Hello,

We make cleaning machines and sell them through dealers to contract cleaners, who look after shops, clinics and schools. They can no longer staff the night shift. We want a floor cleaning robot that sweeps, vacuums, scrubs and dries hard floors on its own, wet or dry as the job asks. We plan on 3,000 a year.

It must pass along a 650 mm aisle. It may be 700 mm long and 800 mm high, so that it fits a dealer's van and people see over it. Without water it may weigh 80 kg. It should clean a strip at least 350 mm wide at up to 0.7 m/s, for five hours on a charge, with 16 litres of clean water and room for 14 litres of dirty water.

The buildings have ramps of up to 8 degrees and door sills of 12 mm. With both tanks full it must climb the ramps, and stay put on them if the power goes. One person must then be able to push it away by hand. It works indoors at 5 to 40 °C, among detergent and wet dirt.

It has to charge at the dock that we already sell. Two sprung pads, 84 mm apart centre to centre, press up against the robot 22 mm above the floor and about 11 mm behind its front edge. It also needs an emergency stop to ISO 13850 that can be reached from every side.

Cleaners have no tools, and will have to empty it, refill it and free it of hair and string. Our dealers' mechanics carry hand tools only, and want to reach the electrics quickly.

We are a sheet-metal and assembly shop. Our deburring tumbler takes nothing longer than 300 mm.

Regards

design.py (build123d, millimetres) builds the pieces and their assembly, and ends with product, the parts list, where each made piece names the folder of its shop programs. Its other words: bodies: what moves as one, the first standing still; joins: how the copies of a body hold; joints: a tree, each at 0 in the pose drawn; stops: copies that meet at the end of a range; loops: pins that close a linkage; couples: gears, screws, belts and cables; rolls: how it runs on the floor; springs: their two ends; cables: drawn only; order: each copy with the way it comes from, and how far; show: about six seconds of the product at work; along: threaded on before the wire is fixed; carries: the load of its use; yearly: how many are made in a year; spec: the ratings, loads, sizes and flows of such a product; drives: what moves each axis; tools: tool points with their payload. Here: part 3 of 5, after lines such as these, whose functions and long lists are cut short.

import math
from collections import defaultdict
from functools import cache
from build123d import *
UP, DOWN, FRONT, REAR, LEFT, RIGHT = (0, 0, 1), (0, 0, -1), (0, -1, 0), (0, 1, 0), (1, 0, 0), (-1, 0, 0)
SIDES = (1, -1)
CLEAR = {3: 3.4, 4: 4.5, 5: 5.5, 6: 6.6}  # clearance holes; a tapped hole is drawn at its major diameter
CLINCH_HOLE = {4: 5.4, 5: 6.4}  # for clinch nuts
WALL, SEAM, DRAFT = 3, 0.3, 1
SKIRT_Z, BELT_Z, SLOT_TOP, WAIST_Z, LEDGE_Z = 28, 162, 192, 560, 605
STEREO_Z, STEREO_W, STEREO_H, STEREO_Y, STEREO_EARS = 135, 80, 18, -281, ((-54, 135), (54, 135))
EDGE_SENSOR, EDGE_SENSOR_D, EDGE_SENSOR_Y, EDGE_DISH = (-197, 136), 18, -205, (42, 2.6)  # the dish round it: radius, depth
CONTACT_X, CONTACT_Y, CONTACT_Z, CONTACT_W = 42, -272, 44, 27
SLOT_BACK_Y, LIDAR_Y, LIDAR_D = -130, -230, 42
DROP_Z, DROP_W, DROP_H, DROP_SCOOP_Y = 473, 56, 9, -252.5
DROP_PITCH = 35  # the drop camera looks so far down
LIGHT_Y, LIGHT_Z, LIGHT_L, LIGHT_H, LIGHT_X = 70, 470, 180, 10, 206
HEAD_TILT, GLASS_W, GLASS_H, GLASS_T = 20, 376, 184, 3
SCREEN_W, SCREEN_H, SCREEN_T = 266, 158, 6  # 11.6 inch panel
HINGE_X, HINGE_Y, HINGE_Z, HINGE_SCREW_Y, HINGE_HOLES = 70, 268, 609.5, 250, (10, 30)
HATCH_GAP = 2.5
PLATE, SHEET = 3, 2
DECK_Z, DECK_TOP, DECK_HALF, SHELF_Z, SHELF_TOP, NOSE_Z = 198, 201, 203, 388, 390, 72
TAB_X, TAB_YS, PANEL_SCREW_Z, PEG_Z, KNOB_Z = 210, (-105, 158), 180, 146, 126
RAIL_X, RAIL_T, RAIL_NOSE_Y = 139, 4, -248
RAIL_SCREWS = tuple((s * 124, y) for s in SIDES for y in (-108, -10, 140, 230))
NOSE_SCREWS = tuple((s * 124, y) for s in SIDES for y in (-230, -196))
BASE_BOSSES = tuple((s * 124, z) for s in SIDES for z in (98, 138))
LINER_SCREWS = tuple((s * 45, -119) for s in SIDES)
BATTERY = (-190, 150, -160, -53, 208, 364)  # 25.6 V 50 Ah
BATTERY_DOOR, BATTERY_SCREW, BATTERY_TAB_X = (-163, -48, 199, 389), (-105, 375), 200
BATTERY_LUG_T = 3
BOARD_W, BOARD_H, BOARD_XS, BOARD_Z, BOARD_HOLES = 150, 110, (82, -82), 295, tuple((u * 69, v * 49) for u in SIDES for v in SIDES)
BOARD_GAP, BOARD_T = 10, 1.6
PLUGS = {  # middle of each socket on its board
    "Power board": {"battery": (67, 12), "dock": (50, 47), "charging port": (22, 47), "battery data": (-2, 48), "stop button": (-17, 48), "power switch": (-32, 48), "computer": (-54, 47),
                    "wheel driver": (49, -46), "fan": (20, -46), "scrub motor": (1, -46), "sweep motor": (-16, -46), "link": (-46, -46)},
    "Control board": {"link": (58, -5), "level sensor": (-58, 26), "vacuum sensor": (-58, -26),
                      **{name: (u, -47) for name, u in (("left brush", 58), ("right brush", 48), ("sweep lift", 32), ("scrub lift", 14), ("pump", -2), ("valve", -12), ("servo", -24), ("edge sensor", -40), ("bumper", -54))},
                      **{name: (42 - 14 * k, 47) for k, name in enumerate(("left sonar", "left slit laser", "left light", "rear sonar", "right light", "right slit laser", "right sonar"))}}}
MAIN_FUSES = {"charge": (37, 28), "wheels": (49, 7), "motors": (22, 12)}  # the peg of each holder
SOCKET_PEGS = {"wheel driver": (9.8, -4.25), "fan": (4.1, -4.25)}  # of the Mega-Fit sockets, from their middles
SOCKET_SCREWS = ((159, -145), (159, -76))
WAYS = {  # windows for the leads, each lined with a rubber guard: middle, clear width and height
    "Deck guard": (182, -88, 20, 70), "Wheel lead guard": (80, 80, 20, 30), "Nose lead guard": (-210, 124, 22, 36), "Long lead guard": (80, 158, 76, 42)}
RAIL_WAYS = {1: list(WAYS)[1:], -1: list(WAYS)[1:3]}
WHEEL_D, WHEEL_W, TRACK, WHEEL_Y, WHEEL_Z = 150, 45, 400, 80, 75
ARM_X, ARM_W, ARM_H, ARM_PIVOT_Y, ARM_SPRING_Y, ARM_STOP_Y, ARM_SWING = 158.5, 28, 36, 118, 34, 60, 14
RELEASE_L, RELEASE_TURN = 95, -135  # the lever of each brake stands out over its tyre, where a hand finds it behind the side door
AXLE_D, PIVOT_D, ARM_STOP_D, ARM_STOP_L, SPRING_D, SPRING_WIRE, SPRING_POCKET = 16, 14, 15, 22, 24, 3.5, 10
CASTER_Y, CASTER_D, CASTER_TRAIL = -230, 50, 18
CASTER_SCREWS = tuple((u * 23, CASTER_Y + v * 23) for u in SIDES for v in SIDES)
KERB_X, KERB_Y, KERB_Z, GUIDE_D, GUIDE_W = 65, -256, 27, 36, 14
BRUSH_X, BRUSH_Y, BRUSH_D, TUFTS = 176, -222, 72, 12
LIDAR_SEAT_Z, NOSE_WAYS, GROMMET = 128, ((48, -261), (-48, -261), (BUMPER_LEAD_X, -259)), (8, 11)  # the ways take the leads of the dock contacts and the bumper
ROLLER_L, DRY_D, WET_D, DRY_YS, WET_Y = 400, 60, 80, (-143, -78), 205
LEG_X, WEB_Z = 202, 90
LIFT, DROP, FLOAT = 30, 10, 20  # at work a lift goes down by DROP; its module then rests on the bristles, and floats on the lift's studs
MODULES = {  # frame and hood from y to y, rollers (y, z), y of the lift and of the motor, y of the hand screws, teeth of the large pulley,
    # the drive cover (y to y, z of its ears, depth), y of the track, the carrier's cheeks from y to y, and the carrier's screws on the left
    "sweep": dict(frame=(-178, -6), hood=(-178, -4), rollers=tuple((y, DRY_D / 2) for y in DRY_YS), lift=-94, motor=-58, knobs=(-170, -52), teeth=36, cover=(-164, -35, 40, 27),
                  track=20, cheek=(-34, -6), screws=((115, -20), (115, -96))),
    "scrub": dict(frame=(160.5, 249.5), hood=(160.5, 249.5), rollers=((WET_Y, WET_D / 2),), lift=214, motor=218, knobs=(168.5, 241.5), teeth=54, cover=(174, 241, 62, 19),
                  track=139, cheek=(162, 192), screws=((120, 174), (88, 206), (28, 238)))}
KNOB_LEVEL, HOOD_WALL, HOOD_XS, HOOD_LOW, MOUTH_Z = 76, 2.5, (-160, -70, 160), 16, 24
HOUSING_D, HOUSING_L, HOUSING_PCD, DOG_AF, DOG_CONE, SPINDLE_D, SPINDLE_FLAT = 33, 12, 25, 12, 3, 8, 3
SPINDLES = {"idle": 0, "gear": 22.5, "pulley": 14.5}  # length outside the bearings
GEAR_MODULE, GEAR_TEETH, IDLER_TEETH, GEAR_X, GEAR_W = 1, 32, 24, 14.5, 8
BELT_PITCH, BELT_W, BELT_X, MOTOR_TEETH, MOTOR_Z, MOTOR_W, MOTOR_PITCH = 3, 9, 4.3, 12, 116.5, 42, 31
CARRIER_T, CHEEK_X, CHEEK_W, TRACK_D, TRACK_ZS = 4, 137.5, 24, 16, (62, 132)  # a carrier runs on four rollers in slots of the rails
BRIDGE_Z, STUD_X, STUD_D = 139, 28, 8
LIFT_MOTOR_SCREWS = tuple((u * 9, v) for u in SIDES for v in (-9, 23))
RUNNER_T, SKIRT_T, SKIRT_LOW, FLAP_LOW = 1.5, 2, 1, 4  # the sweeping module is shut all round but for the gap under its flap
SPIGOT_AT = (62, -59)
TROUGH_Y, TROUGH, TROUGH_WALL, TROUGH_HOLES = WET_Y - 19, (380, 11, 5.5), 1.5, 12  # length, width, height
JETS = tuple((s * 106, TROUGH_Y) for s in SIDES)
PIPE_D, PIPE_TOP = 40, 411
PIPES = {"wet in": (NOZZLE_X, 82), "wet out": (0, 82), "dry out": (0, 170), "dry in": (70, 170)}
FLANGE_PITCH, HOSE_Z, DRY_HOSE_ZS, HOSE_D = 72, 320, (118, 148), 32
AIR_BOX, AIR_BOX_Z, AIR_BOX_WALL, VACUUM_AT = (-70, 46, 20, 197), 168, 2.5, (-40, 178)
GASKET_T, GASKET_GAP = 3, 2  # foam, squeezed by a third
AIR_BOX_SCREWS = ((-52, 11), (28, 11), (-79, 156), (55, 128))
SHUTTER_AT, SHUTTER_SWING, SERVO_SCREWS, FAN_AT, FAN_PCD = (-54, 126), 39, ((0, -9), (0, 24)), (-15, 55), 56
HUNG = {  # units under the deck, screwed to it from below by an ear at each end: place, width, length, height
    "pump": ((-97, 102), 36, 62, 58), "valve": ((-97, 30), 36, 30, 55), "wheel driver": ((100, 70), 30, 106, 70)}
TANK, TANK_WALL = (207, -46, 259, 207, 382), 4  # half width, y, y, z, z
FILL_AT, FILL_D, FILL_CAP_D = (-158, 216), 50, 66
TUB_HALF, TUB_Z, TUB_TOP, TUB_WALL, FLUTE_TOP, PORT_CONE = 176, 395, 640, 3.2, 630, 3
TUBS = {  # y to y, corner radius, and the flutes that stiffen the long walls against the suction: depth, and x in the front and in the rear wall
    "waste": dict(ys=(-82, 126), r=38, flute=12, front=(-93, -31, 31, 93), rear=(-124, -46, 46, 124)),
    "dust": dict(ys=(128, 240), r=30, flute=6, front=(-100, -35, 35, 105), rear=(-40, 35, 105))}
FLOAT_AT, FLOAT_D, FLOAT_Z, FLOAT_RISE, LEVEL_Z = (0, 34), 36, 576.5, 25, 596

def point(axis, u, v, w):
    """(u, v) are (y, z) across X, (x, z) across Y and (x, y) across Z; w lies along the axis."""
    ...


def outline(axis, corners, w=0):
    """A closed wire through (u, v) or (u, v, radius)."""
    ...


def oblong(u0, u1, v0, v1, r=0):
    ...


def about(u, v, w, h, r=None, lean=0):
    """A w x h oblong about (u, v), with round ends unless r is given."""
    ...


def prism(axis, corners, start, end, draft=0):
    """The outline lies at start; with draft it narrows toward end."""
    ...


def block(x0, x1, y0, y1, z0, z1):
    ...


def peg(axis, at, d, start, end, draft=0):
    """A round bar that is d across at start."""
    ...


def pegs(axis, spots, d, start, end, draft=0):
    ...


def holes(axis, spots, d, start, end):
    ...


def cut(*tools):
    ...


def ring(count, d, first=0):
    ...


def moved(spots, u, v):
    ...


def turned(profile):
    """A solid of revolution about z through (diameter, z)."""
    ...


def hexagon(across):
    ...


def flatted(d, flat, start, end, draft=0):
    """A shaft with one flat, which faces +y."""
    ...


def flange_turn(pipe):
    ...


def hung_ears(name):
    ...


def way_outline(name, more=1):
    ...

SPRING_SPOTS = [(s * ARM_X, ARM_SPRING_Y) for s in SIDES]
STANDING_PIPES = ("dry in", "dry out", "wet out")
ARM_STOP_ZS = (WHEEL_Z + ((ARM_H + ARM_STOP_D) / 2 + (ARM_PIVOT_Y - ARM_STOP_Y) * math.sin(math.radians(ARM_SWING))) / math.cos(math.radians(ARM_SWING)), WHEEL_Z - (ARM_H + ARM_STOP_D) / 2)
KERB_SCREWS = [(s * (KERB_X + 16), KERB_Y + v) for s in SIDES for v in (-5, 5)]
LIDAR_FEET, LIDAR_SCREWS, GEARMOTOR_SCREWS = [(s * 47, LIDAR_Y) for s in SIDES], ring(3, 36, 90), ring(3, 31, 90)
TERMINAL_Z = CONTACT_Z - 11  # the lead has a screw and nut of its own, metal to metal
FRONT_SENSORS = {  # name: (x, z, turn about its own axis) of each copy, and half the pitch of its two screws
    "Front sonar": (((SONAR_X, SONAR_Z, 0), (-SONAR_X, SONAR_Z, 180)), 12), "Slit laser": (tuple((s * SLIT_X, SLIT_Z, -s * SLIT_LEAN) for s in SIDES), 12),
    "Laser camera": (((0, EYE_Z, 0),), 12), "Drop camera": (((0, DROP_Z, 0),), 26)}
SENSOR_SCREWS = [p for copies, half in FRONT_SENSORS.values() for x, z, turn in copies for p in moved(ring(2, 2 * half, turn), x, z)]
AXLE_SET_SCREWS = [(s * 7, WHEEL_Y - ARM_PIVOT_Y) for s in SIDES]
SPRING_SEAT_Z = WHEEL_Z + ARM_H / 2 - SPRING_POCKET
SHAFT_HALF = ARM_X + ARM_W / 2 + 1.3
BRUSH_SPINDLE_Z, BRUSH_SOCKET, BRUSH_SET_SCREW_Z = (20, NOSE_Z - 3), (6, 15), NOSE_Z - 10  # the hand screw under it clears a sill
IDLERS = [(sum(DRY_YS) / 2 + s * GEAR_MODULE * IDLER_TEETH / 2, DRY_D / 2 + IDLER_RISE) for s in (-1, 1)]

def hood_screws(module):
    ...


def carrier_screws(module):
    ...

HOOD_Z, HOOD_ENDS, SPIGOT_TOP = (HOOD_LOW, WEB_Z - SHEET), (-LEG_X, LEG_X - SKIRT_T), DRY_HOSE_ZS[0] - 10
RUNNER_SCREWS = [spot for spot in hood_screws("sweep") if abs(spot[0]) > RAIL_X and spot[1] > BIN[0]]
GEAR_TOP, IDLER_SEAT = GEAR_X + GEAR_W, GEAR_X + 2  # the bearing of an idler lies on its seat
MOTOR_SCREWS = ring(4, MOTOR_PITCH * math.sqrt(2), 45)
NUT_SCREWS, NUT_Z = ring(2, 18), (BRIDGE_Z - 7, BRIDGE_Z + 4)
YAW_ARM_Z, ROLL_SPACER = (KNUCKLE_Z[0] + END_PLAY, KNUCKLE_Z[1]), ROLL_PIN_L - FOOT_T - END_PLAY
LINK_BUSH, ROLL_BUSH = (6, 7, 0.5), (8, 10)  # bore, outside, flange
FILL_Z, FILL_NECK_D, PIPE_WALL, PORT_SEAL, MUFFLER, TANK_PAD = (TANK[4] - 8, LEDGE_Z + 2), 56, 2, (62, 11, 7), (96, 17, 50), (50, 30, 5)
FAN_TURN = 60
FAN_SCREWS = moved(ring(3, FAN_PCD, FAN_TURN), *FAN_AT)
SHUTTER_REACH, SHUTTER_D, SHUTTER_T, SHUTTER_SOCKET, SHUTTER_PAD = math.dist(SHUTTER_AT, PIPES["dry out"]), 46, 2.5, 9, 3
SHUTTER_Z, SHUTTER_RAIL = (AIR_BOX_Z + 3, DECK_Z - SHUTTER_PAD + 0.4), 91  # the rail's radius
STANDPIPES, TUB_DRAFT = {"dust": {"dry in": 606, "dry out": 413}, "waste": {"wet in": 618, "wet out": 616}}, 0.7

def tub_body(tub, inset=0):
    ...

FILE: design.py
def bare_board():
    with BuildPart() as board:
        with BuildSketch():
            Rectangle(BOARD_W, BOARD_H)
            with Locations(*BOARD_HOLES):
                Circle(1.6, mode=Mode.SUBTRACT)
        extrude(amount=BOARD_T)
    return board.part


def make_power_board():
    with BuildPart() as board:
        add(bare_board())
        holes("Z", MAIN_FUSES.values(), 2.4, 0, BOARD_T)
        for name, spot in SOCKET_PEGS.items():
            holes("Z", moved([spot], *PLUGS["Power board"][name]), 1.8, 0, BOARD_T)
    return board.part


def make_control_board():
    return bare_board()


# ---- Bought parts, to their outer sizes. In a unit, z points out of the face that it is mounted by.
def solid(*adds, less=()):
    with BuildPart() as part:
        for shape in adds:
            add(shape)
        if less:
            cut(*less)
    return part.part


def tapped(spots, d, start, end):
    pitch = {3: 0.5, 4: 0.7, 5: 0.8, 6: 1}[d]
    return [{"male": False, "d": d, "pitch": pitch, "from": [*at, start], "to": [*at, end]} for at in spots]


def stud(d, pitch, start, end, male=True):
    return [{"male": male, "d": d, "pitch": pitch, "from": [0, 0, start], "to": [0, 0, end]}]


def disc(d, start, end):
    return peg("Z", (0, 0), d, start, end)


def washer(bore, outside, thick):
    return solid(disc(outside, 0, thick), less=[disc(bore, 0, thick)])


def shank(d, length):
    return [(0, -length), (0.77 * d, -length), (d, 0.12 * d - length), (d, 0)]


def button_screw(d, length):
    head, high, key = {3: (5.7, 1.65, 2), 4: (7.6, 2.2, 2.5), 5: (9.5, 2.75, 3), 6: (10.5, 3.3, 4)}[d]
    return solid(turned([*shank(d, length), (head, 0), (head, 0.15 * high), (0.9 * head, 0.4 * high), (0.75 * d, high), (0, high)]), less=[prism("Z", hexagon(key * 0.85), 0.4 * high, high)])


def socket_screw(d, length, head, high):
    return solid(turned([*shank(d, length), (head, 0), (head, high - 0.5), (head - 0.8, high), (0, high)]), less=[prism("Z", hexagon(0.8 * d), 0.45 * high, high)])


def tapping_screw(length):
    cross = [block(-a, a, -b, b, 2, 3.5) for a, b in ((2, 0.5), (0.5, 2))]
    return solid(turned([(0, -length), (0.8, -length), (4.2, 3.36 - length), (4.2, 0), (8, 0), (8, 2), (5.2, 3.49), (0, 3.49)]), less=cross)


def set_screw(d, length):
    return solid(turned([*shank(d, length), (0, 0)]), less=[prism("Z", hexagon(d / 2), -0.39 * length, 0)])


def lock_nut(d, across, high, top):
    return solid(prism("Z", hexagon(across), 0, high), disc(0.9 * across, high, top), less=[disc(d, 0, top)])


def shoulder_screw(d, length):
    """ISO 7379; the shoulder stands on z = 0."""
    thread, long, head, high = {6: (5, 9.5, 10, 4.5), 8: (6, 11, 13, 5.5), 10: (8, 13, 16, 7)}[d]
    return solid(turned([*shank(thread, long), (d, 0), (d, length), (head, length), (head, length + high), (0, length + high)]), less=[prism("Z", hexagon(d / 2), length + 2, length + high)])


def hand_screw(head, high, length, neck=0, d=5):
    flutes = pegs("Z", ring(10, head + 2), 4, neck + 2, neck + high)
    return solid(turned([*shank(d, length), (9, 0), *([(9, neck)] if neck else []), (head, neck + 2), (head, neck + high, 1), (0, neck + high)]), less=flutes)


def wheel_stator():
    inner = ARM_X - ARM_W / 2 - TRACK / 2
    release = prism("Z", oblong(-4, 4, 8, RELEASE_L, 3), inner + ARM_W + 0.5, inner + ARM_W + 3).rotate(Axis.Z, RELEASE_TURN)  # frees the brake, to push the robot when it is dead
    return solid(flatted(AXLE_D, 6.5, inner, inner + ARM_W), disc(22, inner + ARM_W, 12), disc(110, -12, 12), release, less=[disc(7, inner, -12)])


def wheel_rotor():
    w, d = WHEEL_W / 2, WHEEL_D
    tread = [p for z in (-9, 0, 9) for p in ((d, z - 1.2), (d - 4, z - 1), (d - 4, z + 1), (d, z + 1.2))]
    return solid(turned([(22.1, 5 - w), (128, 5 - w), (132, -w), (d, -w, 5), *tread, (d, w, 5), (126, w), (122, w - 3), (50, w - 3), (44, w), (0, w), (0, 12.1), (111, 12.1), (111, -12.1), (22.1, -12.1)]))


def caster_plate():
    spots = moved(CASTER_SCREWS, 0, -CASTER_Y)
    return solid(prism("Z", about(0, 0, 58, 58, 5), NOSE_Z - 5, NOSE_Z), disc(36, NOSE_Z - 10, NOSE_Z - 5), less=[disc(12.1, NOSE_Z - 10, NOSE_Z - 2), *pegs("Z", spots, 5, NOSE_Z - 5, NOSE_Z)])


def caster_fork():
    axle, top = (CASTER_TRAIL, CASTER_D / 2), NOSE_Z - 10.05
    return solid(disc(36, top - 7, top), disc(12, top, NOSE_Z - 2.1), prism("X", [(-16, top - 1), (axle[0] - 10, axle[1] - 10, 8), (axle[0] + 12, axle[1] - 10, 8), (17, top - 1)], -4, 4), less=[peg("X", axle, 8.1, -4, 4)])


def caster_wheels():
    half = [(8, 4.1), (CASTER_D, 4.1, 3), (CASTER_D, 21, 3), (36, 21), (34, 19), (0, 19)]
    return solid(turned([(p[0], -p[1], *p[2:]) for p in half[::-1]] + half))


def brush_gearmotor():
    return solid(disc(37, 0, 22), disc(35, 22, 45), disc(12, -2.8, 0), less=[disc(6.05, -2.8, 8), *pegs("Z", GEARMOTOR_SCREWS, 3, 0, 6)])

def side_brush():
    """The tufts are drawn as the floor bends them; free, they reach 4 lower."""
    low, tufts = BRUSH_SPINDLE_Z[0], []
    for (x0, y0), (x1, y1) in zip(ring(TUFTS, 22), ring(TUFTS, BRUSH_D - 4)):
        root, tip = Vector(x0, y0, low + 3), Vector(x1, y1, 2.5)
        tufts.append(Solid.make_cone(2.2, 3.2, (tip - root).length, Plane(root, z_dir=tip - root)))
    return solid(turned([(4.5, low - 3), (22, low - 3), (32, low + 5), (24, low + 12), (4.5, low + 12)]), tufts, less=[prism("Z", hexagon(DOG_AF + 0.1), low, low + 12)])


def roller(d, rows):
    """A solid core with rows of bristles laid in a chevron, and a countersunk hexagon socket in each end."""
    half, core = ROLLER_L / 2, 41
    corners = [p for k in range(rows) for r, wide in ((core / 2, -8), (d / 2 - 0.05, -6), (d / 2 - 0.05, 6), (core / 2, 8)) for p in ring(1, 2 * r, k * 360 / rows + wide)]
    wires = [outline("Z", corners, z).rotate(Axis.Z, abs(z) * 0.2) for z in (-half, -half / 2, 0, half / 2, half)]
    ends = [shape for s in SIDES for shape in (disc(HOUSING_D + 1.5, s * half, s * (half - 10.5)), prism("Z", hexagon(DOG_AF + 0.15), s * half, s * (half - 29.3)),
                                           peg("Z", (0, 0), DOG_AF + 7, s * (half - 10.5), s * (half - 14), 45))]
    return solid(Solid.make_loft(wires, ruled=True), disc(core + 0.6, -half, half), less=ends)


def pulley_d(teeth):
    return teeth * BELT_PITCH / math.pi - 0.76


def pulley(teeth, bore, flat):
    """Only the motor's has flanges."""
    d, end, flanged = pulley_d(teeth), SPINDLES["pulley"], teeth == MOTOR_TEETH
    low, high = BELT_X - 0.2, BELT_X + BELT_W + 0.2
    start, flanges = (low - 1, [disc(d + 3.6, low - 1, low), disc(d + 3.6, high, end)]) if flanged else (0, [])
    return solid(disc(10.6, start, end), disc(d, low, high), *flanges, less=[flatted(bore, flat, start, end), disc(bore, start, start + 0.6), *pegs("Z", ring(teeth, d - 0.5), 1.8, low, high)])


def belt(module):
    m = MODULES[module]
    centres, radii = (Vector(m["rollers"][-1]), Vector(m["motor"], MOTOR_Z)), [pulley_d(t) / 2 for t in (m["teeth"], MOTOR_TEETH)]
    way = (centres[1] - centres[0]).normalized()
    lean = math.degrees(math.acos((radii[0] - radii[1]) / (centres[1] - centres[0]).length))

    def loop(more):
        (a, b, c), (d, e, f) = ([point("X", *tuple(centre + way.rotate(Axis.Z, turn) * (r + more))[:2], LEG_X + BELT_X) for turn in turns]
                                for centre, r, turns in zip(centres, radii, ((lean, 180, -lean), (-lean, 0, lean))))
        return Wire([Edge.make_three_point_arc(a, b, c), Edge.make_line(c, d), Edge.make_three_point_arc(d, e, f), Edge.make_line(f, a)])
    return solid(Solid.extrude(Face(loop(1.3), [loop(0)]), (BELT_W, 0, 0)))


def roller_motor():
    h, c = MOTOR_W / 2, MOTOR_W / 2 - 4
    octagon = [(h, c), (c, h), (-c, h), (-h, c), (-h, -c), (-c, -h), (c, -h), (h, -c)]
    return solid(prism("Z", octagon, -100, 0), disc(22, 0, 2), less=[disc(5.05, -20, 2), *pegs("Z", MOTOR_SCREWS, 3, -6, 0)])


def lift_motor():
    return solid(prism("Z", oblong(-16, 16, -15, 31, 3), -25, 0), peg("Y", (0, -12.5), 24, 31, 62), less=[disc(6.05, -25, -10), *pegs("Z", LIFT_MOTOR_SCREWS, 3, -6, 0)])


def lift_nut():
    low, top = (z - BRIDGE_Z for z in NUT_Z)
    return solid(disc(24, 0, top), disc(10.2, low, 0), less=[disc(8.05, low, top), *pegs("Z", NUT_SCREWS, 3, 0, top)])


def track_stud():
    return solid(turned([*shank(6, 5), (10, 0), (10, 1.3), (8, 1.3), (8, 6.3), (0, 6.3)]), less=[prism("Z", hexagon(4), 2.3, 6.3)])


def track_roller():
    return solid(turned([(8.05, 1.35), (TRACK_D, 1.35, 0.5), (TRACK_D, 6.3, 0.5), (8.05, 6.3)]))


def glide_strip():
    return solid(prism("Z", about(0, 0, CHEEK_W, TRACK_ZS[1] - TRACK_ZS[0] - CHEEK_W, 2), 0, 1.2))


def blower():
    return solid(disc(96, -50, 0), disc(62, -105, -50), less=[disc(36, -14, 0), disc(82, -34, -14), disc(8.05, -60, -34), *pegs("Z", ring(3, FAN_PCD, FAN_TURN), 4, -8, 0), *pegs("Z", ring(8, 74), 9, -50, -34)])


def impeller():
    return solid(disc(80, -33, -31), disc(8, -59.9, -22), [block(12, 39, 5, 6.2, -31, -17).rotate(Axis.Z, k * 40) for k in range(9)])


def hung_unit(name, *more):
    _, w, length, high = HUNG[name]
    return solid(prism("Z", about(0, 0, w, length, 4), -high, 0), prism("Z", about(0, 0, 14, length + 24), -3, 0), *more, less=pegs("Z", hung_ears(name), CLEAR[4], -3, 0))


def wheel_driver():
    _, w, length, high = HUNG["wheel driver"]
    return solid(hung_unit("wheel driver"), less=[block(-w / 2, 6 - w / 2, -length / 2, length / 2, z, z + 4) for z in range(4 - high, -12, 8)])


def standing_unit(ears, w, length, high):
    return solid(prism("Z", about(0, 0, w, length, 5), 0, high), prism("Z", about(0, 0, 2 * ears[1][0] + 12, 14), 0, 3), less=pegs("Z", ears, CLEAR[4], 0, 3))


def battery():
    x0, x1, y0, y1, z0, z1 = BATTERY
    runners = [block(x0, x1, y - 3, y + 3, DECK_TOP, z0) for y in (-148, -82)]
    (y, z), out = BATTERY_SCREW, -BATTERY_TAB_X - BATTERY_LUG_T
    lug = prism("Y", [(x0, z1 - 12), (x0, z1 - 2), (-BATTERY_TAB_X, z1 - 2), (-BATTERY_TAB_X, z + 8), (out, z + 8), (out, z1 - 12)], y - 20, y + 20)
    grip = prism("X", about((y0 + y1) / 2, 285, 80, 40, 10), x0, x0 + 22).cut(block(x0, x0 + 8, y0, y1, 290, 310))
    return solid(prism("X", oblong(y0, y1, z0, z1, 6), x0, x1), runners, lug, less=[grip, peg("X", BATTERY_SCREW, CLEAR[4], out, -BATTERY_TAB_X)])


def battery_socket():
    (x, y0), (_, y1) = SOCKET_SCREWS
    return solid(block(BATTERY[1], x + 9, y0 + 8, y1 - 8, DECK_TOP, 250), block(BATTERY[1] + 1, x + 9, y0 - 6, y1 + 6, DECK_TOP, DECK_TOP + 3), less=pegs("Z", SOCKET_SCREWS, CLEAR[4], DECK_TOP, DECK_TOP + 3))


def front_sensor(name, case, nose, reach, slope):
    """A case on the sensor plate, and a nose whose window follows the shell: slope about x and y."""
    w, h, deep = case
    beyond = block(-60, 60, -60, 60, 0, 30).moved(Pos(0, 0, reach) * Rot(*slope, 0))
    return solid(prism("Z", about(0, 0, w, h, 3), 0, deep), prism("Z", about(0, 0, *nose), deep, reach + 6), less=[beyond, *pegs("Z", ring(2, 2 * FRONT_SENSORS[name][1]), 3, 0, 6)])


def drop_camera():
    """Its two lenses are pitched down behind the window."""
    lenses = [disc(5, -2.5, 4).moved(Pos(s * 18, 0, 25.5) * Rot(DROP_PITCH, 0, 0)) for s in SIDES]
    return solid(front_sensor("Drop camera", (64, 16, 18), (DROP_W - 0.4, DROP_H - 0.4), 25.5, (-5.7, 0)), less=lenses)


def stereo_camera():
    back, lenses = -261, [(x, STEREO_Z) for x in (-25, -5, 5, 25)]
    return solid(prism("Y", about(0, STEREO_Z, 120, 20, 5), back, back + 5), prism("Y", about(0, STEREO_Z, STEREO_W - 1.2, STEREO_H - 1.2), back, STEREO_Y + 0.5),
                 less=[*pegs("Y", STEREO_EARS, CLEAR[4], back, back + 5), *(peg("Y", at, 7 if abs(at[0]) > 10 else 5, STEREO_Y, STEREO_Y + 1.5) for at in lenses)])


def barrel_sensor(d, reach, back=8):
    return solid(disc(d + 4, -back, 0), disc(d, 0, reach), less=[disc(d * 0.55, reach - 1, reach)])


def lidar_base():
    high = BELT_Z + 2.5 - LIDAR_SEAT_Z
    return solid(disc(LIDAR_D + 8, 0, high), less=[disc(10.1, high - 8, high), *pegs("Z", LIDAR_SCREWS, 3, 0, 6)])


def lidar_turret():
    low, top = BELT_Z + 2.55 - LIDAR_SEAT_Z, SLOT_TOP + 2 - LIDAR_SEAT_Z
    return solid(turned([(0, low - 7.9), (10, low - 7.9), (10, low), (LIDAR_D, low), (LIDAR_D - 2, top, 3), (0, top)]))


def hinge_leaf(fixed):
    """About the knuckle's axis, which is x."""
    reach, holes_at = HINGE_SCREW_Y - HINGE_Y, [((1 if fixed else -1) * x, HINGE_SCREW_Y - HINGE_Y) for x in HINGE_HOLES]
    if fixed:
        low = LEDGE_Z - HINGE_Z
        return solid(peg("X", (0, 0), 8, 0.1, 38), peg("X", (0, 0), 4, -30, 0.1), block(0.1, 38, reach - 6, 0, low, low + 4), block(-8, 8, 2.5, 5, 4.2, 6.5), block(0.1, 8, 1, 5, 0, 6.5), less=pegs("Z", holes_at, 4, low, low + 4))
    return solid(peg("X", (0, 0), 8, -38, 0), block(-38, 0, reach - 5, 0, 0, 2.5), less=[peg("X", (0, 0), 4, -30, 0), *pegs("Z", holes_at, CLEAR[4], 0, 2.5)])


def hose_elbow(socket=PIPE_D + 0.1, bore=PIPE_D - 4):
    """The socket opens upward at the pipe's foot; the barb points to the rear."""
    return solid(disc(PIPE_D + 6, -18, 28), peg("Y", (0, 0), HOSE_D, 0, 26), less=[disc(socket, 10, 28), disc(bore, -14, 10), peg("Y", (0, 0), 26, 0, 26)])


def grommet(bore, hole, wall):
    return solid(turned([(bore, -wall - 1.5), (hole + 3, -wall - 1.5), (hole + 3, -wall), (hole, -wall), (hole, 0), (hole + 4, 0), (hole + 4, 2), (bore, 2)]))


def clinch_nut(size, across):
    return solid(disc(across, 0, 2), disc(CLINCH_HOLE[size], -0.9, 0), less=[disc(size, -0.9, 2)])


def dust_bag():
    """Its mouth lies over the dust, on the head of the tall standpipe. The card collar has a tab that a hand reaches from above."""
    (x, y), front, low, collar = PIPES["dry in"], TUBS["dust"]["ys"][0], STANDPIPES["dust"]["dry out"] + 19, STANDPIPES["dust"]["dry in"] - 10
    gaps = lambda more: [prism("Z", oblong(x - 25 - more, x + 25 + more, front - 30, y + 25 + more, 20 + more), TUB_Z, collar + 2 * more), block(x - 25 - more, x + 25 + more, front, y - 24 + more, collar - 1, TUB_TOP)]
    sack = lambda more: tub_body("dust", TUB_WALL + 1 + more).intersect(block(-200, 200, 0, 300, low + more, FLUTE_TOP - more)).solid().cut(*gaps(more))
    tab = block(x - 20, x + 20, y - 26, y - 24, collar, FLUTE_TOP + 8)
    return solid(sack(0), tab, less=[sack(1), peg("Z", (x, y), PIPE_D + 1.4, collar, collar + 2)])


def hepa_filter():
    (y0, y1), low = TUBS["dust"]["ys"], STANDPIPES["dust"]["dry out"]
    pleats = [block(x, x + 4, y0 + 19, y1 - 19, low + 6, low + 18) for x in range(-104, 28, 8)]
    return solid(prism("Z", oblong(-112, 36, y0 + 14, y1 - 14, 8), low, low + 18), peg("Z", PIPES["dry out"], PIPE_D + 0.7, low - 1.5, low), less=[*pleats, peg("Z", PIPES["dry out"], 34, low - 2, low + 8)])


def float_cage():
    """A hood on the head of the fan's standpipe, and under its only opening a cage, which a mist screen covers"""
    pipe, top, floor = PIPES["wet out"], STANDPIPES["waste"]["wet out"], FLOAT_Z - FLOAT_D / 2
    hood = lambda inset: prism("Z", about(0, (pipe[1] + FLOAT_AT[1]) / 2, 48 - 2 * inset, pipe[1] - FLOAT_AT[1] + 48 - 2 * inset), top - 2 + inset, TUB_TOP + 0.5 - inset)
    windows = [prism("Z", about(*FLOAT_AT, *size, 0), floor + 4, top - 4) for size in ((22, 50), (50, 22))]
    return solid(hood(0), peg("Z", pipe, 46, top - 12, top - 2), peg("Z", FLOAT_AT, FLOAT_D + 6, floor - 2, top - 2),
                 less=[hood(2), peg("Z", pipe, PIPE_D + 1.3, top - 12, top, 0.55), peg("Z", FLOAT_AT, FLOAT_D + 1, floor, top - 2), peg("Z", FLOAT_AT, 26, top - 2, top), *windows])


def float_ball():
    return solid(Solid.make_sphere(FLOAT_D / 2))


def fill_neck():
    low, seat, top = LEDGE_Z - 14, FILL_Z[1], LEDGE_Z + 19
    return solid(turned([(FILL_D + 0.1, low), (FILL_NECK_D, low), (FILL_NECK_D, LEDGE_Z), (FILL_CAP_D, LEDGE_Z), (FILL_CAP_D, LEDGE_Z + 3), (FILL_NECK_D, LEDGE_Z + 3), (FILL_NECK_D, top),
                         (FILL_D + 2, top), (FILL_D - 4, seat + 4), (FILL_D - 4, seat), (FILL_D + 0.1, seat)]))


def fill_cap():
    low, top = LEDGE_Z + 5, LEDGE_Z + 19
    return solid(turned([(0, top), (FILL_NECK_D, top), (FILL_NECK_D, low), (FILL_CAP_D, low), (FILL_CAP_D, top + 3, 2), (0, top + 3)]), less=[*pegs("Z", ring(12, FILL_CAP_D + 3), 7, low, top + 3), peg("Z", (7, 0), 1.5, top, top + 3)])


def drain_cock():
    return solid(disc(12.3, -TANK_WALL - 3, 2.2), disc(18, 2.2, 24), prism("Z", about(0, 0, 4, 16), 24, 30), less=[disc(8, -TANK_WALL - 3, 10)])


def flange_bush(bore, flange):
    return solid(disc(flange, 0, 1), disc(bore + 2, -12, 0), less=[disc(bore + 0.08, -12, 1)])


def link_bush():
    bore, outside, flange = LINK_BUSH
    return solid(disc(11, 0, flange), disc(outside, -SHEET, 0), less=[disc(bore + 0.08, -SHEET, flange)])


def edge_guard(name, axis, start, end):
    return solid(prism(axis, way_outline(name), start, end), [prism(axis, way_outline(name, 2.5), *lip) for lip in ((start - 1, start), (end, end + 1))], less=[prism(axis, way_outline(name, 0), start - 1, end + 1)])


def level_sensor():
    """Hangs under the ledge; its sprung pad lies on the waste tank's front wall."""
    rim, top = TUBS["waste"]["ys"][0], LEDGE_Z - WALL
    face, case = rim + (TUB_TOP - top) * math.tan(math.radians(TUB_DRAFT)), rim - HATCH_GAP - 1
    return solid(block(-14, 14, case - 14, case, LEVEL_Z - 8, top), prism("X", [(case, LEVEL_Z - 7), (face, LEVEL_Z - 5), (face, LEVEL_Z + 2), (case, top)], -9, 9))


def servo_shaft():
    return solid(flatted(6, 2.5, -7.9, 12), less=[disc(3, 4, 12)])


def lift_screw():
    end = NUT_Z[0] - DROP - DECK_Z
    return solid(disc(6, -25.1, -10.1), disc(8, end, -25.1), disc(12, end - 1.5, end))


def servo():
    return solid(prism("Z", oblong(-10, 10, -14, 30, 1.5), -40, 0), less=[disc(6.05, -8, 0), *pegs("Z", SERVO_SCREWS, 3, -6, 0)])


def valve():
    stem = TANK[3] + TANK_WALL + 1.5 - DECK_Z
    return solid(hung_unit("valve", disc(12.3, 0, stem)), less=[disc(8, -20, stem)])


def jet():
    return solid(turned([*shank(5, 6), (9, 0), (9, 3), (4, 3), (4, 10), (0, 10)]), less=[disc(1, -6, 10)])


def screen():
    return solid(prism("Z", about(0, 0, SCREEN_W, SCREEN_H, 2), -GLASS_T - SCREEN_T, -GLASS_T))


def light_strip():
    return solid(prism("Z", about(0, 0, LIGHT_L + 3, LIGHT_H + 3), -3.6, -2))


def stop_button():
    return solid(turned([(0, -21), (19, -21), (19, -14), (22, -14), (22, 0), (28, 0), (28, 4), (18, 4), (18, 10), (32, 10), (32, 19, 5), (0, 19)]))


def power_switch():
    return solid(turned([(0, -28), (16, -28), (16, -14), (19, -14), (19, 0), (22, 0), (21, 1.8), (16, 1.8), (16, 1), (0, 1)]))


def panel_nut(d):
    return solid(prism("Z", hexagon(d + 4), 0, 4), less=[disc(d, 0, 4)])


# ---- The pieces
LIGHT, DARK, BLACK, WINDOW = "#c4c9d0 plastic", "#5c5f63 plastic", "#17191c plastic", "#1d2530 plastic"
STAINLESS, BLACK_COAT, STEEL = "stainless steel 304", "#25272a paint", "mild steel S235"
PIECES = {}


def made(material, finish, *names):
    for name in names:
        PIECES[name] = {"folder": name.lower().replace(" ", "_"), "material": material, "finish": finish}


def bought(name, article, finish=None, grams=None, material=None, threads=None, **more):
    PIECES[name] = {"bought": article, **{k: v for k, v in dict(finish=finish, grams=grams, material=material, threads=threads).items() if v}, **more}


made("PC-ABS", DARK, "Base front", "Left door", "Right door", "Base rear")
made("PC-ABS", LIGHT, "Front shell", "Left panel", "Right panel", "Battery cover", "Rear shell", "Collar", "Top cover")
made("PC-ABS", "#a9b0b8 plastic", "Bezel", "Head back")
made("PC-ABS", BLACK, "Slot liner")
made("PC", "#dfe8f2 plastic", "Light diffuser")
made(STEEL, BLACK_COAT, "Deck", "Left rail", "Right rail", "Nose plate", "Lidar bracket", "Kerb bracket", "Sensor plate")
made("galvanised steel DX51D", "zinc steel", "Board wall", "Middle wall", "Rear wall", "Shelf", "Left post", "Right post", "Head mount")
made(STAINLESS, "stainless steel", "Sweep frame", "Scrub frame", "Sweep end cover", "Scrub end cover", "Motor bracket", "Lift bridge", "Front strap", "Rear strap",
     "Sweep carrier", "Scrub carrier", "Bin runner", "Squeegee link", "Squeegee foot")
made("stainless steel 303", "stainless steel", "Idle spindle", "Gear spindle", "Pulley spindle", "Idler sleeve", "Float stud", "Handle pin", "Handle stop", "Arm stop", "Pivot shaft")
made("aluminium 6061-T6", "aluminium", "Wheel arm", "Bearing housing")
made("aluminium 6061-T6", "black anodised aluminium", "Brush spindle", "Yaw arm", "Knuckle")
made("aluminium 5052-H32", "#c4c9d0 paint", "Handle")
made("brass C260", "nickel", "Dock contact")
made("spring steel", "blackened steel", "Wheel spring")
made(STAINLESS, "stainless steel", "Float spring", "Pressure spring")
made("PP-GF30", BLACK, "Sweep hood", "Scrub hood", "Spray trough", "Waste lid")
made("ABS", BLACK, "Sweep drive cover", "Scrub drive cover", "Air box", "Air shutter", "Pipe flange")
made("ABS", "#3d6f8f plastic", "Small bin", "Dust box", "Dust lid")
made("PP", "#8d9499 plastic", "Waste tank")
made("HDPE", "#d9e6ee plastic", "Clean tank")
made("acetal (POM)", "white plastic", "Roller gear", "Idler gear", "Spring guide")
made("acetal (POM)", BLACK, "Handle block")
made("PA6-GF30", BLACK, "Squeegee body")
made("TPU", "#f0a040 plastic", "Guide wheel")
PIECES["Kerb roller"] = dict(PIECES["Guide wheel"], finish=BLACK)
made("rubber NR", "#1479a8 rubber", "Front blade", "Rear blade")
made("rubber EPDM", "black rubber", "Handle grip", "Tank pad", "Front flap", "Side skirt", "Rear lip")
made("felt", "grey felt", "Shutter pad")
made("foam", "black foam", "Port seal", "Waste gasket", "Dust gasket", "Air box gasket", "Muffler")  # soft EPDM foam; the muffler is open-celled
made("foam", "black foam", "Glass tape")
made("PVC", "grey plastic", "Dust pipe", "Fan pipe", "Waste pipe", "Fill pipe")
made("FR4", "green plastic", "Power board", "Control board")

for size in ("M3x6", "M3x8", "M4x6", "M4x8", "M4x10", "M4x25", "M4x35", "M5x6", "M5x8", "M5x10", "M5x12", "M6x12"):
    bought("Screw " + size, "ISO7380 " + size, "stainless steel")
for name, article in (("Tapping screw", "TAPPING 4.2x13"), ("Short tapping screw", "TAPPING 4.2x9.5"), ("Axle set screw", "ISO4026 M6x10"), ("Brush set screw", "ISO4026 M4x3"), ("Yaw stop screw", "ISO4762 M5x10"),
                      ("Clinch nut M4", "CLINCH M4"), ("Clinch nut M5", "CLINCH M5"), ("Nut M4", "ISO10511 M4"), ("Nut M5", "ISO7040 M5"), ("Nut M8", "ISO7040 M8"), ("Washer M4", "ISO7089 M4"), ("Standoff", "STANDOFF M3x10"),
                      ("Bearing inner ring", "BEARING 688"), ("Bearing outer ring", "BEARING 688")):
    bought(name, article, "stainless steel")
for size in ("M4", "M5"):  # for the stainless frames, which would flatten a common one
    bought("Hardened clinch nut " + size, "CLINCH " + size, "stainless steel", material="stainless steel 420")
bought("Front screw", "ISO7380 M4x6", "blackened steel")
bought("Insert", "INSERT M5x10", "brass")
for name, article, grams, threads in (("Shaft washer", "DIN 9021 washer 6.4 x 18 x 1.6", 3, None), ("Gear spacer", "spacer sleeve 8 x 10.5 x 14.5", 4, None),
                                      ("Wheel pin", "ISO 7379 shoulder screw 6 x 10, M5", 6, stud(5, 0.8, 0, -9.5)), ("Yaw pin", "ISO 7379 shoulder screw 10 x 40, M8", 40, stud(8, 1.25, 0, -13)),
                                      ("Roll pin", "ISO 7379 shoulder screw 8 x 8, M6", 11, stud(6, 1, 0, -11)), ("Cover hand screw", "knurled thumb screw M5 x 6", 9, stud(5, 0.8, 0, -6)),
                                      ("Brush hand screw", "knurled thumb screw M4 x 10 with a flat head", 5, stud(4, 0.7, 0, -10)),
                                      ("Squeegee hand screw", "knurled thumb screw M5 x 12 with a long neck", 34, stud(5, 0.8, 0, -12))):
    bought(name, article, "stainless steel", grams, "stainless steel", threads)
bought("Door hand screw", "lobed hand screw M5 x 40", "#3a3d40 plastic", 10, "stainless steel", stud(5, 0.8, -24, -40))
for name, article, grams in (("Arm bush", "polymer flange bush 14 x 16 x 12", 1), ("Yaw bush", "polymer flange bush 10 x 12 x 12", 0.8), ("Roll spacer", f"polymer spacer 8.2 x 28 x {ROLL_SPACER}", 2.8),
                             ("Link bush", "polymer flange bush 6 x 7 x 2.5", 0.1), ("Roll bush", "polymer bush 8 x 10 x 4", 0.2)):
    bought(name, article, "#d8c878 plastic", grams, "acetal (POM)")
bought("Glide strip", "self-adhesive nylon glide strip 24 x 46 x 1.2", "white plastic", 1.5, "PA6")
TRACK_ROLLER = "sealed stainless track roller 16 x 5 on an M6 stud"
bought("Track stud", TRACK_ROLLER, "stainless steel", 4, "stainless steel", stud(6, 1, 0, -5))
bought("Track roller", TRACK_ROLLER, "stainless steel", 4, "stainless steel")
for name, (_, _, w, h) in WAYS.items():
    bought(name, f"rubber edge grommet for a slot {w + 2} x {h + 2}", "black rubber", round((w + h) / 40, 1), "rubber EPDM")
HUB_MOTOR = "6 inch hub servo motor 24 V 150 W, 7 N m, with spring-applied brake 12 N m and hand release, Hall sensors, encoder, sealed bearings and PU tyre"
bought("Wheel stator", HUB_MOTOR, "blackened steel", 2200, "steel")
bought("Wheel", HUB_MOTOR, "#2a2c2e rubber", 1500, "aluminium")
CASTER = "twin-wheel swivel castor 50 mm, 60 kg"
bought("Caster plate", CASTER, "blackened steel", 150, "steel", tapped(moved(CASTER_SCREWS, 0, -CASTER_Y), 5, NOSE_Z, NOSE_Z - 5))
bought("Caster fork", CASTER, "blackened steel", 110, "steel")
bought("Caster wheel", CASTER, "#2a2c2e plastic", 90, "PA6")
GEARMOTOR = "gear motor 37 mm, 24 V 12 W, 30:1, 150 rpm"
bought("Brush motor", GEARMOTOR, "zinc steel", 170, "steel", tapped(GEARMOTOR_SCREWS, 3, 0, 6))
bought("Brush motor shaft", GEARMOTOR, "steel", 6, "steel")
bought("Side brush", "side brush 72 mm, 12 nylon tufts, hexagon socket 12", "#b4bcc2 plastic", 18, "PA6")
bought("Dry roller", "roller brush 60 x 400, nylon bristle on a PP core, hexagon sockets 12", "#3a3f45 plastic", 330, "PP")
bought("Wet roller", "scrubbing roller brush 80 x 400, nylon bristle on a PP core, hexagon sockets 12", "#4f7fa8 plastic", 480, "PP")
ROLLER_MOTOR = "brushless motor 42 mm with built-in driver and Hall sensors, 24 V 100 W, 3000 rpm, 0.32 N m"
bought("Roller motor", ROLLER_MOTOR, "blackened steel", 780, "steel", tapped(MOTOR_SCREWS, 3, 0, -6))
bought("Roller motor shaft", ROLLER_MOTOR, "steel", 5, "steel")
for name, teeth, grams in (("Motor pulley", MOTOR_TEETH, 4), ("Sweep pulley", MODULES["sweep"]["teeth"], 22), ("Scrub pulley", MODULES["scrub"]["teeth"], 50)):
    bought(name, f"timing pulley HTD 3M, {teeth} teeth, D bore", "aluminium", grams, "aluminium")
bought("Sweep belt", "timing belt HTD 3M 252 x 9", "black rubber", 6, "rubber")
bought("Scrub belt", "timing belt HTD 3M 261 x 9", "black rubber", 6, "rubber")
LIFT_MOTOR = "worm gear motor 24 V 10 W, 300 rpm, with encoder, lead screw Tr8 x 2 with end collar, and flange nut"
bought("Lift motor", LIFT_MOTOR, "zinc steel", 190, "steel", tapped(LIFT_MOTOR_SCREWS, 3, 0, -6))
bought("Lift screw", LIFT_MOTOR, "stainless steel", 22, "stainless steel")
bought("Lift nut", LIFT_MOTOR, "brass", 14, "brass", tapped(NUT_SCREWS, 3, 0, 4))
BLOWER = "brushless bypass suction motor with fan, inlet gasket and built-in driver, 24 V 200 W, 23.5 kPa"
bought("Fan", BLOWER, "aluminium", 1050, "aluminium", tapped(ring(3, FAN_PCD, FAN_TURN), 4, 0, -8))
bought("Fan impeller", BLOWER, "aluminium", 50, "aluminium")
SERVO = "servo 12 V 3 W, 1 N m, D shaft 6"
bought("Servo", SERVO, BLACK, 58, "PA6", tapped(SERVO_SCREWS, 3, 0, -6))
bought("Servo shaft", SERVO, "steel", 4, "steel", tapped([(0, 0)], 3, 12, 4))
for name, article, finish, grams in (("Pump", "diaphragm pump 24 V 6 W, 300 mL/min, two outlets", BLACK, 260), ("Valve", "solenoid valve 24 V 4 W with strainer and tank stem", "white plastic", 130),
                                     ("Wheel driver", "two-channel hub servo driver 24 V, 2 x 15 A, CAN, with brake outputs and safe enable input", "black anodised aluminium", 430)):
    bought(name, article, finish, grams, "aluminium" if "driver" in name else "PP")
bought("Jet", "jet M5, bore 1, with hose barb", "stainless steel", 3, "stainless steel", stud(5, 0.8, 0, -6))
bought("Battery", "LiFePO4 battery pack 25.6 V 50 Ah with protection board, thermistor, retaining lug and blind-mate plug with two power and two CAN poles", "#2f4a66 plastic", 11000, "ABS")
bought("Battery socket", "blind-mate battery socket 60 A with two signal poles", BLACK, 70, "PA6")
bought("Computer", "navigation computer 12 V 15 W with inertial unit, Wi-Fi, cellular and long-range radio, CAN", "black anodised aluminium", 650, "aluminium")
bought("Speaker", "boxed loudspeaker 4 ohm 5 W", BLACK, 110, "ABS")
bought("Face glass", "toughened black-printed cover glass 376 x 184 x 3", "#0b0d10 plastic", 465, "glass")
bought("Screen", "touchscreen 11.6 inch, 12 V 5 W", BLACK, 380, "glass")
bought("Bumper", "rubber safety edge 20 x 3 with tape switch", "#0e0f10 plastic", 45, "rubber")
LIDAR = "2D lidar 12 V 3 W, 25 m"
bought("Lidar", LIDAR, "aluminium", 110, "aluminium", tapped(LIDAR_SCREWS, 3, 0, 6))
bought("Lidar turret", LIDAR, "#0e0f10 plastic", 40, "PC")
for name, article, finish, grams in (("Front sonar", "ultrasonic module 5 V", WINDOW, 18), ("Slit laser", "line laser 5 V", "#0e0f10 plastic", 15), ("Laser camera", "line laser camera 5 V", "#404852 plastic", 30), ("Drop camera", f"stereo drop camera 5 V, USB, lenses pitched {DROP_PITCH} degrees down", WINDOW, 25)):
    bought(name, article, finish, grams, "ABS", tapped(ring(2, 2 * FRONT_SENSORS[name][1]), 3, 0, 6))
for name, article, finish, grams in (("Stereo camera", "stereo depth camera 5 V 2 W, USB", "#0e0f10 plastic", 70), ("Edge sensor", "wall-following distance sensor 5 V", WINDOW, 12), ("Side laser", "line laser range module with its own receiver 5 V, USB, round", "#9aa2aa plastic", 10),
                                     ("Camera", "camera 5 V, USB", WINDOW, 10), ("Top camera", "wide-angle camera 5 V, USB", WINDOW, 8),
                                     ("Rear sonar", "ultrasonic module 5 V, round", WINDOW, 10), ("Charging port", "charging socket 30 V 30 A", BLACK, 25), ("Light strip", "RGB LED strip 12 V 2 W", "white plastic", 8),
                                     ("Level sensor", "capacitive through-wall level sensor 5 V with sprung pad", BLACK, 10), ("Vacuum sensor", "vacuum sensor 3.3 V, 0 to 40 kPa", BLACK, 8)):
    bought(name, article, finish, grams, "ABS")
bought("Stop button", "short-body emergency stop button 22 mm, two normally closed contacts", "#c0281e plastic", 45, "PA6", stud(22, 1, 0, -14))
bought("Stop button nut", "panel nut M22 x 1", BLACK, 3, "PA6", stud(22, 1, 0, 4, male=False))
bought("Power switch", "latching push switch 19 mm, 36 V 5 A", "stainless steel", 25, "stainless steel", stud(19, 1, 0, -14))
bought("Power switch nut", "panel nut M19 x 1", "stainless steel", 5, "stainless steel", stud(19, 1, 0, 4, male=False))
HINGE = "torque hinge 1.6 N m with a stop at 90 degrees"
bought("Hinge fixed leaf", HINGE, "stainless steel", 32, "stainless steel", tapped([(x, HINGE_SCREW_Y - HINGE_Y) for x in HINGE_HOLES], 4, LEDGE_Z - HINGE_Z, LEDGE_Z - HINGE_Z + 4))
bought("Hinge cover leaf", HINGE, "stainless steel", 24, "stainless steel")
bought("Hose elbow", "PVC elbow, socket 40 to hose barb 32", "grey plastic", 45, "PVC")
bought("Hose cuff", "rubber elbow cuff for hose 32, bore 37, stretched over a spigot 40", "black rubber", 40, "rubber EPDM")
bought("Fill grommet", "rubber grommet 50 x 56 x 4", "black rubber", 9, "rubber EPDM")
bought("Outlet grommet", "rubber grommet 12 x 18 x 4", "black rubber", 2, "rubber EPDM")
bought("Plate grommet", "rubber grommet 8 x 11 x 3", "black rubber", 0.5, "rubber EPDM")
bought("Sheet grommet", "rubber grommet 8 x 11 x 2", "black rubber", 0.5, "rubber EPDM")
FILLER = "PVC filler neck for pipe 50, with vented screw cap"
bought("Fill neck", FILLER, "grey plastic", 32, "PVC", stud(FILL_NECK_D, 3, LEDGE_Z + 19, LEDGE_Z + 4))
bought("Fill cap", FILLER, "#1f7fc0 plastic", 18, "PP", stud(FILL_NECK_D, 3, LEDGE_Z + 5, LEDGE_Z + 19, male=False))
bought("Drain cock", "drain cock 8 with tank stem", "white plastic", 10, "PP")
SHUT_OFF = "float shut-off for pipe 40, with ball 36 and mist screen"
bought("Float cage", SHUT_OFF, BLACK, 40, "PP")
bought("Float ball", SHUT_OFF, "#f0a040 plastic", 9, "PP")
bought("Dust bag", "nonwoven dust bag with card collar and grip tab, 5.5 L", "white fabric", 45, "fabric")
bought("HEPA filter", "HEPA filter 148 x 84 x 18 in a rubber frame with spigot", "white rubber", 90, "rubber EPDM")


# ---- Where each copy stands, what it moves with, and the order of assembly
PLACES, BODIES, JOINS = defaultdict(list), defaultdict(list, frame=[]), []


def at(spot, way=UP, across=None, turn=0):
    """A place whose z points that way."""
    return Plane(spot, x_dir=across or (REAR if abs(way[0]) > 0.9 else LEFT), z_dir=way).location * Rot(0, 0, turn)


def on(axis, spots, w):
    return [point(axis, *spot, w) for spot in spots]


def side_name(s):
    return "left" if s > 0 else "right"


def copies(piece, places=(Pos(),), body="frame", join=None):
    """Adds copies and gives their names. join: (kind, copy, ...), one copy for all or one for each."""
    names = []
    for k, place in enumerate(places):
        PLACES[piece].append(place)
        names.append(f"{piece}-{len(PLACES[piece])}")
        if join:
            JOINS.append([names[-1], join[1:][k % (len(join) - 1)], join[0]])
    BODIES[body] += names
    return names


def placed(piece, shape):
    return [place * shape for place in PLACES[piece]]


def last(piece):
    return f"{piece}-{len(PLACES[piece])}"


def put(names, way=UP, travel=700, **more):
    return {"put": names, **(more if "path" in more or "in_place" in more else {"from": list(way), "travel": travel, **more})}


def fit(piece, places=(Pos(),), way=UP, body="frame", join=None, **more):
    return put(copies(piece, places, body, join), way, **more)


def screws(piece, spots, way=UP, body="frame"):
    """Screws whose heads bear at the spots and are driven from that way."""
    return fit(piece, [at(spot, way) for spot in spots], way, body, travel=45)


def group(name, steps, way=UP, **more):
    return [{"group": name, "steps": steps}, put(["@" + name], way, **more)]


def unit(way, *parts):
    """The parts of one bought unit: (piece, place, body)."""
    return put([name for piece, place, body in parts for name in copies(piece, [place], body)], way)


def clinched(piece, *nuts, size=4):
    """A sheet piece with its clinch nuts. nuts: (spots on the face that they stand on, the way that face looks)."""
    return [fit(piece), *(fit(f"Clinch nut M{size}", [at(spot, way) for spot in spots], way, join=("press", piece + "-1"), travel=60) for spots, way in nuts)]


def rail_steps(s):
    rail, out = side_name(s).capitalize() + " rail", (s, 0, 0)
    guards = [fit(name, [Pos(min(s * RAIL_X, s * (RAIL_X + RAIL_T)), 0)], out, join=("snap", rail + "-1")) for name in RAIL_WAYS[s]]
    stops = [fit("Arm stop", [at((s * (RAIL_X + RAIL_T), ARM_STOP_Y, z), out) for z in ARM_STOP_ZS], out), screws("Screw M6x12", [(s * RAIL_X, ARM_STOP_Y, z) for z in ARM_STOP_ZS], (-s, 0, 0))]
    return group(rail.lower(), [fit(rail), *guards, *stops], DOWN)


def nose_steps():
    top, axle = NOSE_Z + PLATE, (0, CASTER_Y + CASTER_TRAIL, CASTER_D / 2)
    steps = [fit("Nose plate"), fit("Plate grommet", [Pos(*spot, top) for spot in NOSE_WAYS], join=("snap", "Nose plate-1")),
             unit(DOWN, ("Caster plate", Pos(0, CASTER_Y), "frame"), ("Caster fork", Pos(0, CASTER_Y), "caster fork"), ("Caster wheel", at(axle, LEFT), "caster wheel")),
             screws("Screw M5x8", on("Z", CASTER_SCREWS, top)), fit("Kerb bracket", [Pos(0, KERB_Y) * Rot(0, 0, 90 - 90 * s) for s in SIDES], DOWN), screws("Screw M4x6", on("Z", KERB_SCREWS, top))]
    for s in SIDES:
        out = (s, 0, 0)
        place = at((s * KERB_X, KERB_Y, KERB_Z), out)
        steps += [fit("Kerb roller", [place], out, side_name(s) + " kerb roller"), fit("Wheel pin", [place], out, travel=45),
                  fit("Nut M5", [at((s * (KERB_X - PLATE), KERB_Y, KERB_Z), (-s, 0, 0))], path=[[-12 * s, 0, 0], [0, 0, -60]])]
    for s in SIDES:
        spot, brush = Pos(s * BRUSH_X, BRUSH_Y), side_name(s) + " brush"
        steps += [unit(UP, ("Brush motor", spot * Pos(0, 0, top), "frame"), ("Brush motor shaft", spot * Pos(0, 0, top), brush)),
                  screws("Screw M3x8", on("Z", moved(GEARMOTOR_SCREWS, s * BRUSH_X, BRUSH_Y), NOSE_Z), DOWN), fit("Brush spindle", [spot], DOWN, brush),
                  screws("Brush set screw", [(s * BRUSH_X, BRUSH_Y + 5.5, BRUSH_SET_SCREW_Z)], REAR, brush), fit("Side brush", [spot], DOWN, brush),
                  screws("Brush hand screw", [(s * BRUSH_X, BRUSH_Y, BRUSH_SPINDLE_Z[0] - 3)], DOWN, brush)]
    seat = Pos(0, LIDAR_Y, LIDAR_SEAT_Z)
    steps += group("lidar", [fit("Lidar bracket", [Pos(0, LIDAR_Y)]), unit(UP, ("Lidar", seat, "frame"), ("Lidar turret", seat, "frame")),
                             screws("Screw M3x6", on("Z", moved(LIDAR_SCREWS, 0, LIDAR_Y), LIDAR_SEAT_Z - SHEET), DOWN)])
    return steps + [screws("Screw M4x6", on("Z", LIDAR_FEET, top + SHEET))]

def chassis_steps():
    steps = [*clinched("Deck", *(([(s * (TAB_X - PLATE), TAB_YS[1], KNOB_Z)], (-s, 0, 0)) for s in SIDES), size=5), fit("Deck guard", join=("snap", "Deck-1")),
             fit("Slot liner", way=DOWN), screws("Tapping screw", on("Z", LINER_SCREWS, DECK_TOP)), *rail_steps(1), *rail_steps(-1), screws("Screw M5x8", on("Z", RAIL_SCREWS, DECK_TOP)),
             *group("nose", nose_steps(), DOWN), screws("Screw M5x8", on("Z", NOSE_SCREWS, NOSE_Z), DOWN)]
    terminals = [(s * CONTACT_X, TERMINAL_Z) for s in SIDES]
    contacts = [fit("Dock contact", [Pos(s * CONTACT_X, 0) for s in SIDES]), screws("Screw M4x10", on("Y", terminals, CONTACT_Y), FRONT), screws("Nut M4", on("Y", terminals, CONTACT_Y + SHEET), REAR)]
    front = [fit("Base front"), fit("Bumper", way=FRONT, join=("glue", "Base front-1")), fit("Stereo camera", way=REAR), screws("Tapping screw", on("Y", STEREO_EARS, -256), REAR),
             *group("dock contacts", contacts, REAR), screws("Short tapping screw", [(s * CONTACT_X, CONTACT_Y + SHEET, CONTACT_Z) for s in SIDES], REAR),
             fit("Edge sensor", [at(point("Y", *EDGE_SENSOR, EDGE_SENSOR_Y), FRONT)], REAR, join=("glue", "Base front-1"))]
    return steps + group("base front", front, FRONT) + [fit("Tapping screw", [at(spot, REAR) for spot in on("Y", BASE_BOSSES, RAIL_NOSE_Y + RAIL_T)], path=[[0, 200, 0], [0, 0, -200]])]


def wheel_steps():
    steps = [fit("Pivot shaft", [at((0, ARM_PIVOT_Y, WHEEL_Z), LEFT)], LEFT), fit("Spring guide", [Pos(*spot, DECK_Z) for spot in SPRING_SPOTS], DOWN), screws("Tapping screw", on("Z", SPRING_SPOTS, DECK_TOP))]
    for s in SIDES:
        out, arm, pivot = (s, 0, 0), side_name(s) + " arm", Vector(s * ARM_X, ARM_PIVOT_Y, WHEEL_Z)
        hub = at((s * TRACK / 2, WHEEL_Y, WHEEL_Z), out, (0, -s, 0))
        parts = [fit("Wheel arm", [Pos(pivot)], body=arm)]
        parts += [fit("Arm bush", [at(pivot + (k * ARM_W / 2, 0, 0), (k, 0, 0))], (k, 0, 0), arm, ("press", last("Wheel arm"))) for k in SIDES]
        parts += [unit(out, ("Wheel stator", hub, arm), ("Wheel", hub, side_name(s) + " wheel")), screws("Axle set screw", [pivot + (*spot, -16.5) for spot in AXLE_SET_SCREWS], DOWN, arm)]
        end = Vector(s * SHAFT_HALF, ARM_PIVOT_Y, WHEEL_Z)
        steps += [fit("Wheel spring", [Pos(s * ARM_X, ARM_SPRING_Y, SPRING_SEAT_Z)], DOWN)]
        steps += [*group(arm, parts[:3], out), fit("Shaft washer", [at(end, out)], out), screws("Screw M6x12", [end + (s * 1.6, 0, 0)], out), *parts[3:]]
    return steps


def underdeck_steps():
    floor, servo, fan = AIR_BOX_Z + AIR_BOX_WALL, Pos(*SHUTTER_AT, AIR_BOX_Z), Pos(*FAN_AT, AIR_BOX_Z)
    air = [fit("Air box"), unit(DOWN, ("Fan", fan, "frame"), ("Fan impeller", fan, "impeller")), screws("Screw M4x8", on("Z", FAN_SCREWS, floor)),
           fit("Muffler", [fan * Pos(0, 0, -100)], DOWN, join=("glue", "Fan-1")), unit(DOWN, ("Servo", servo, "frame"), ("Servo shaft", servo, "shutter")),
           screws("Screw M3x6", on("Z", moved(SERVO_SCREWS, *SHUTTER_AT), floor)), fit("Air shutter", [Pos(*SHUTTER_AT)], body="shutter"),
           fit("Shutter pad", [Pos(SHUTTER_AT[0] + SHUTTER_REACH, SHUTTER_AT[1], SHUTTER_Z[1])], body="shutter", join=("glue", "Air shutter-1")),
           screws("Screw M3x8", [(*SHUTTER_AT, SHUTTER_Z[0] + SHUTTER_SOCKET + 2)], UP, "shutter"), fit("Vacuum sensor", [Pos(*VACUUM_AT, AIR_BOX_Z)], DOWN, join=("glue", "Air box-1"))]
    steps = [fit("Air box gasket", [Pos(0, 0, DECK_Z)], DOWN, join=("glue", "Deck-1")), *group("air", air, DOWN), screws("Screw M4x8", on("Z", AIR_BOX_SCREWS, DECK_Z - GASKET_GAP - 3), DOWN)]
    for name, (spot, *_) in HUNG.items():
        steps += [fit(name.capitalize(), [Pos(*spot, DECK_Z)], DOWN), screws("Screw M4x6", on("Z", moved(hung_ears(name), *spot), DECK_Z - 3), DOWN)]
    for pipe, piece in zip(STANDING_PIPES, ("Dust pipe", "Fan pipe", "Fan pipe")):
        steps += pipe_steps(pipe, piece, Pos(*PIPES[pipe], DECK_TOP) * Rot(0, 0, flange_turn(pipe)), UP)
    return steps + [fit("Hose elbow", [Pos(*PIPES["dry in"], DRY_HOSE_ZS[1]) * Rot(0, 0, 180)], DOWN, join=("glue", "Dust pipe-1"))]


def gear_turns():
    """How the four gears stand in mesh, from the second roller to the first."""
    train = list(zip([MODULES["sweep"]["rollers"][1], *IDLERS[::-1], MODULES["sweep"]["rollers"][0]], (GEAR_TEETH, IDLER_TEETH, IDLER_TEETH, GEAR_TEETH)))
    turns = [0]
    for ((y0, z0), n0), ((y1, z1), n1) in zip(train, train[1:]):
        line = math.degrees(math.atan2(z1 - z0, y1 - y0))
        turns.append(line + 180 - (0.5 - (line - turns[-1]) * n0 / 360) * 360 / n1)
    return turns


def bearing_steps(name, place, out, module, body, kind):
    """A housing with its two bearings and spindle, built aside."""
    steps = [fit("Bearing housing", [place], out, module)]
    for z in (-10, -5):
        steps.append(unit(out, ("Bearing outer ring", place * Pos(0, 0, z), module), ("Bearing inner ring", place * Pos(0, 0, z), body[0])))
        JOINS.append([last("Bearing outer ring"), last("Bearing housing"), "press"])
    inward = tuple(-v for v in out)
    steps.append(fit(f"{kind} spindle", [place * Rot(0, 0, body[1])], inward, body[0]))
    return group(name, steps, path=[[-30 * out[0], 0, 0], [0, 0, -100]])


def spindle_end(place, length, out, body, screw="Screw M4x8"):
    end = (place * Pos(0, 0, length)).position
    return [fit("Washer M4", [at(end, out)], out, body, travel=45), screws(screw, [end + Vector(out) * 0.8], out, body)]


def hood_steps(module):
    m, title, inside = MODULES[module], module.capitalize(), [[-20, 0, 0], [0, 0, -100]]
    frame, seats = title + " frame-1", on("Z", hood_screws(module), WEB_Z)
    steps = [fit(title + " frame", body=module), fit("Hardened clinch nut M5", [at((-LEG_X, y, KNOB_LEVEL), LEFT) for y in m["knobs"]], body=module, join=("press", frame), path=[[20, 0, 0], [0, 0, -100]]),
             fit(title + " carrier", body=module), screws("Screw M5x6", on("Z", carrier_screws(module), WEB_Z - SHEET), DOWN, module)]
    cowl = [fit(title + " hood", body=module)]
    if module == "scrub":
        cowl.append(fit("Spray trough", [Pos(0, TROUGH_Y, HOOD_Z[1] - HOOD_WALL)], DOWN, module, ("weld", "Scrub hood-1")))
        return steps + [*group("scrub hood", cowl, DOWN), screws("Tapping screw", seats, UP, module), screws("Jet", on("Z", JETS, WEB_Z), UP, module)]
    cowl.append(fit("Front flap", way=DOWN, body=module, join=("clamp", "Sweep hood-1")))
    runner = [fit("Bin runner", body=module), fit("Rear lip", [at((0, m["hood"][1] + RUNNER_T + SKIRT_T, 0), FRONT)], REAR, module, ("glue", "Bin runner-1"))]
    return steps + [fit("Hardened clinch nut M4", [at(spot, RIGHT) for spot in on("X", IDLERS, LEG_X)], body=module, join=("press", frame), path=inside),
                    fit("Side skirt", [at((HOOD_ENDS[1], 0, 0), LEFT)], body=module, join=("glue", frame), path=inside), *group("sweep hood", cowl, DOWN), *group("runner", runner, path=[[0, 25, 0], [0, 0, -100]]),
                    screws("Tapping screw", [spot + (0, 0, RUNNER_T * ((spot.X, spot.Y) in RUNNER_SCREWS)) for spot in seats], UP, module),
                    fit("Hose cuff", [at((*SPIGOT_AT, DRY_HOSE_ZS[0]), DOWN, RIGHT)], body=module, join=("press", "Sweep hood-1"))]


def idler_steps(spot, body, turn):
    place = at(point("X", *spot, LEG_X), LEFT)
    seat = place * Pos(0, 0, IDLER_SEAT)
    gear = [fit("Idler gear", [place * Rot(0, 0, turn)], LEFT, body), unit(LEFT, ("Bearing outer ring", seat, body), ("Bearing inner ring", seat, "sweep"))]
    JOINS.append([last("Bearing outer ring"), last("Idler gear"), "press"])
    return [fit("Idler sleeve", [place], LEFT, "sweep"), *group(body, gear, LEFT), *spindle_end(place, IDLER_SEAT + 5, LEFT, "sweep", "Screw M4x25")]
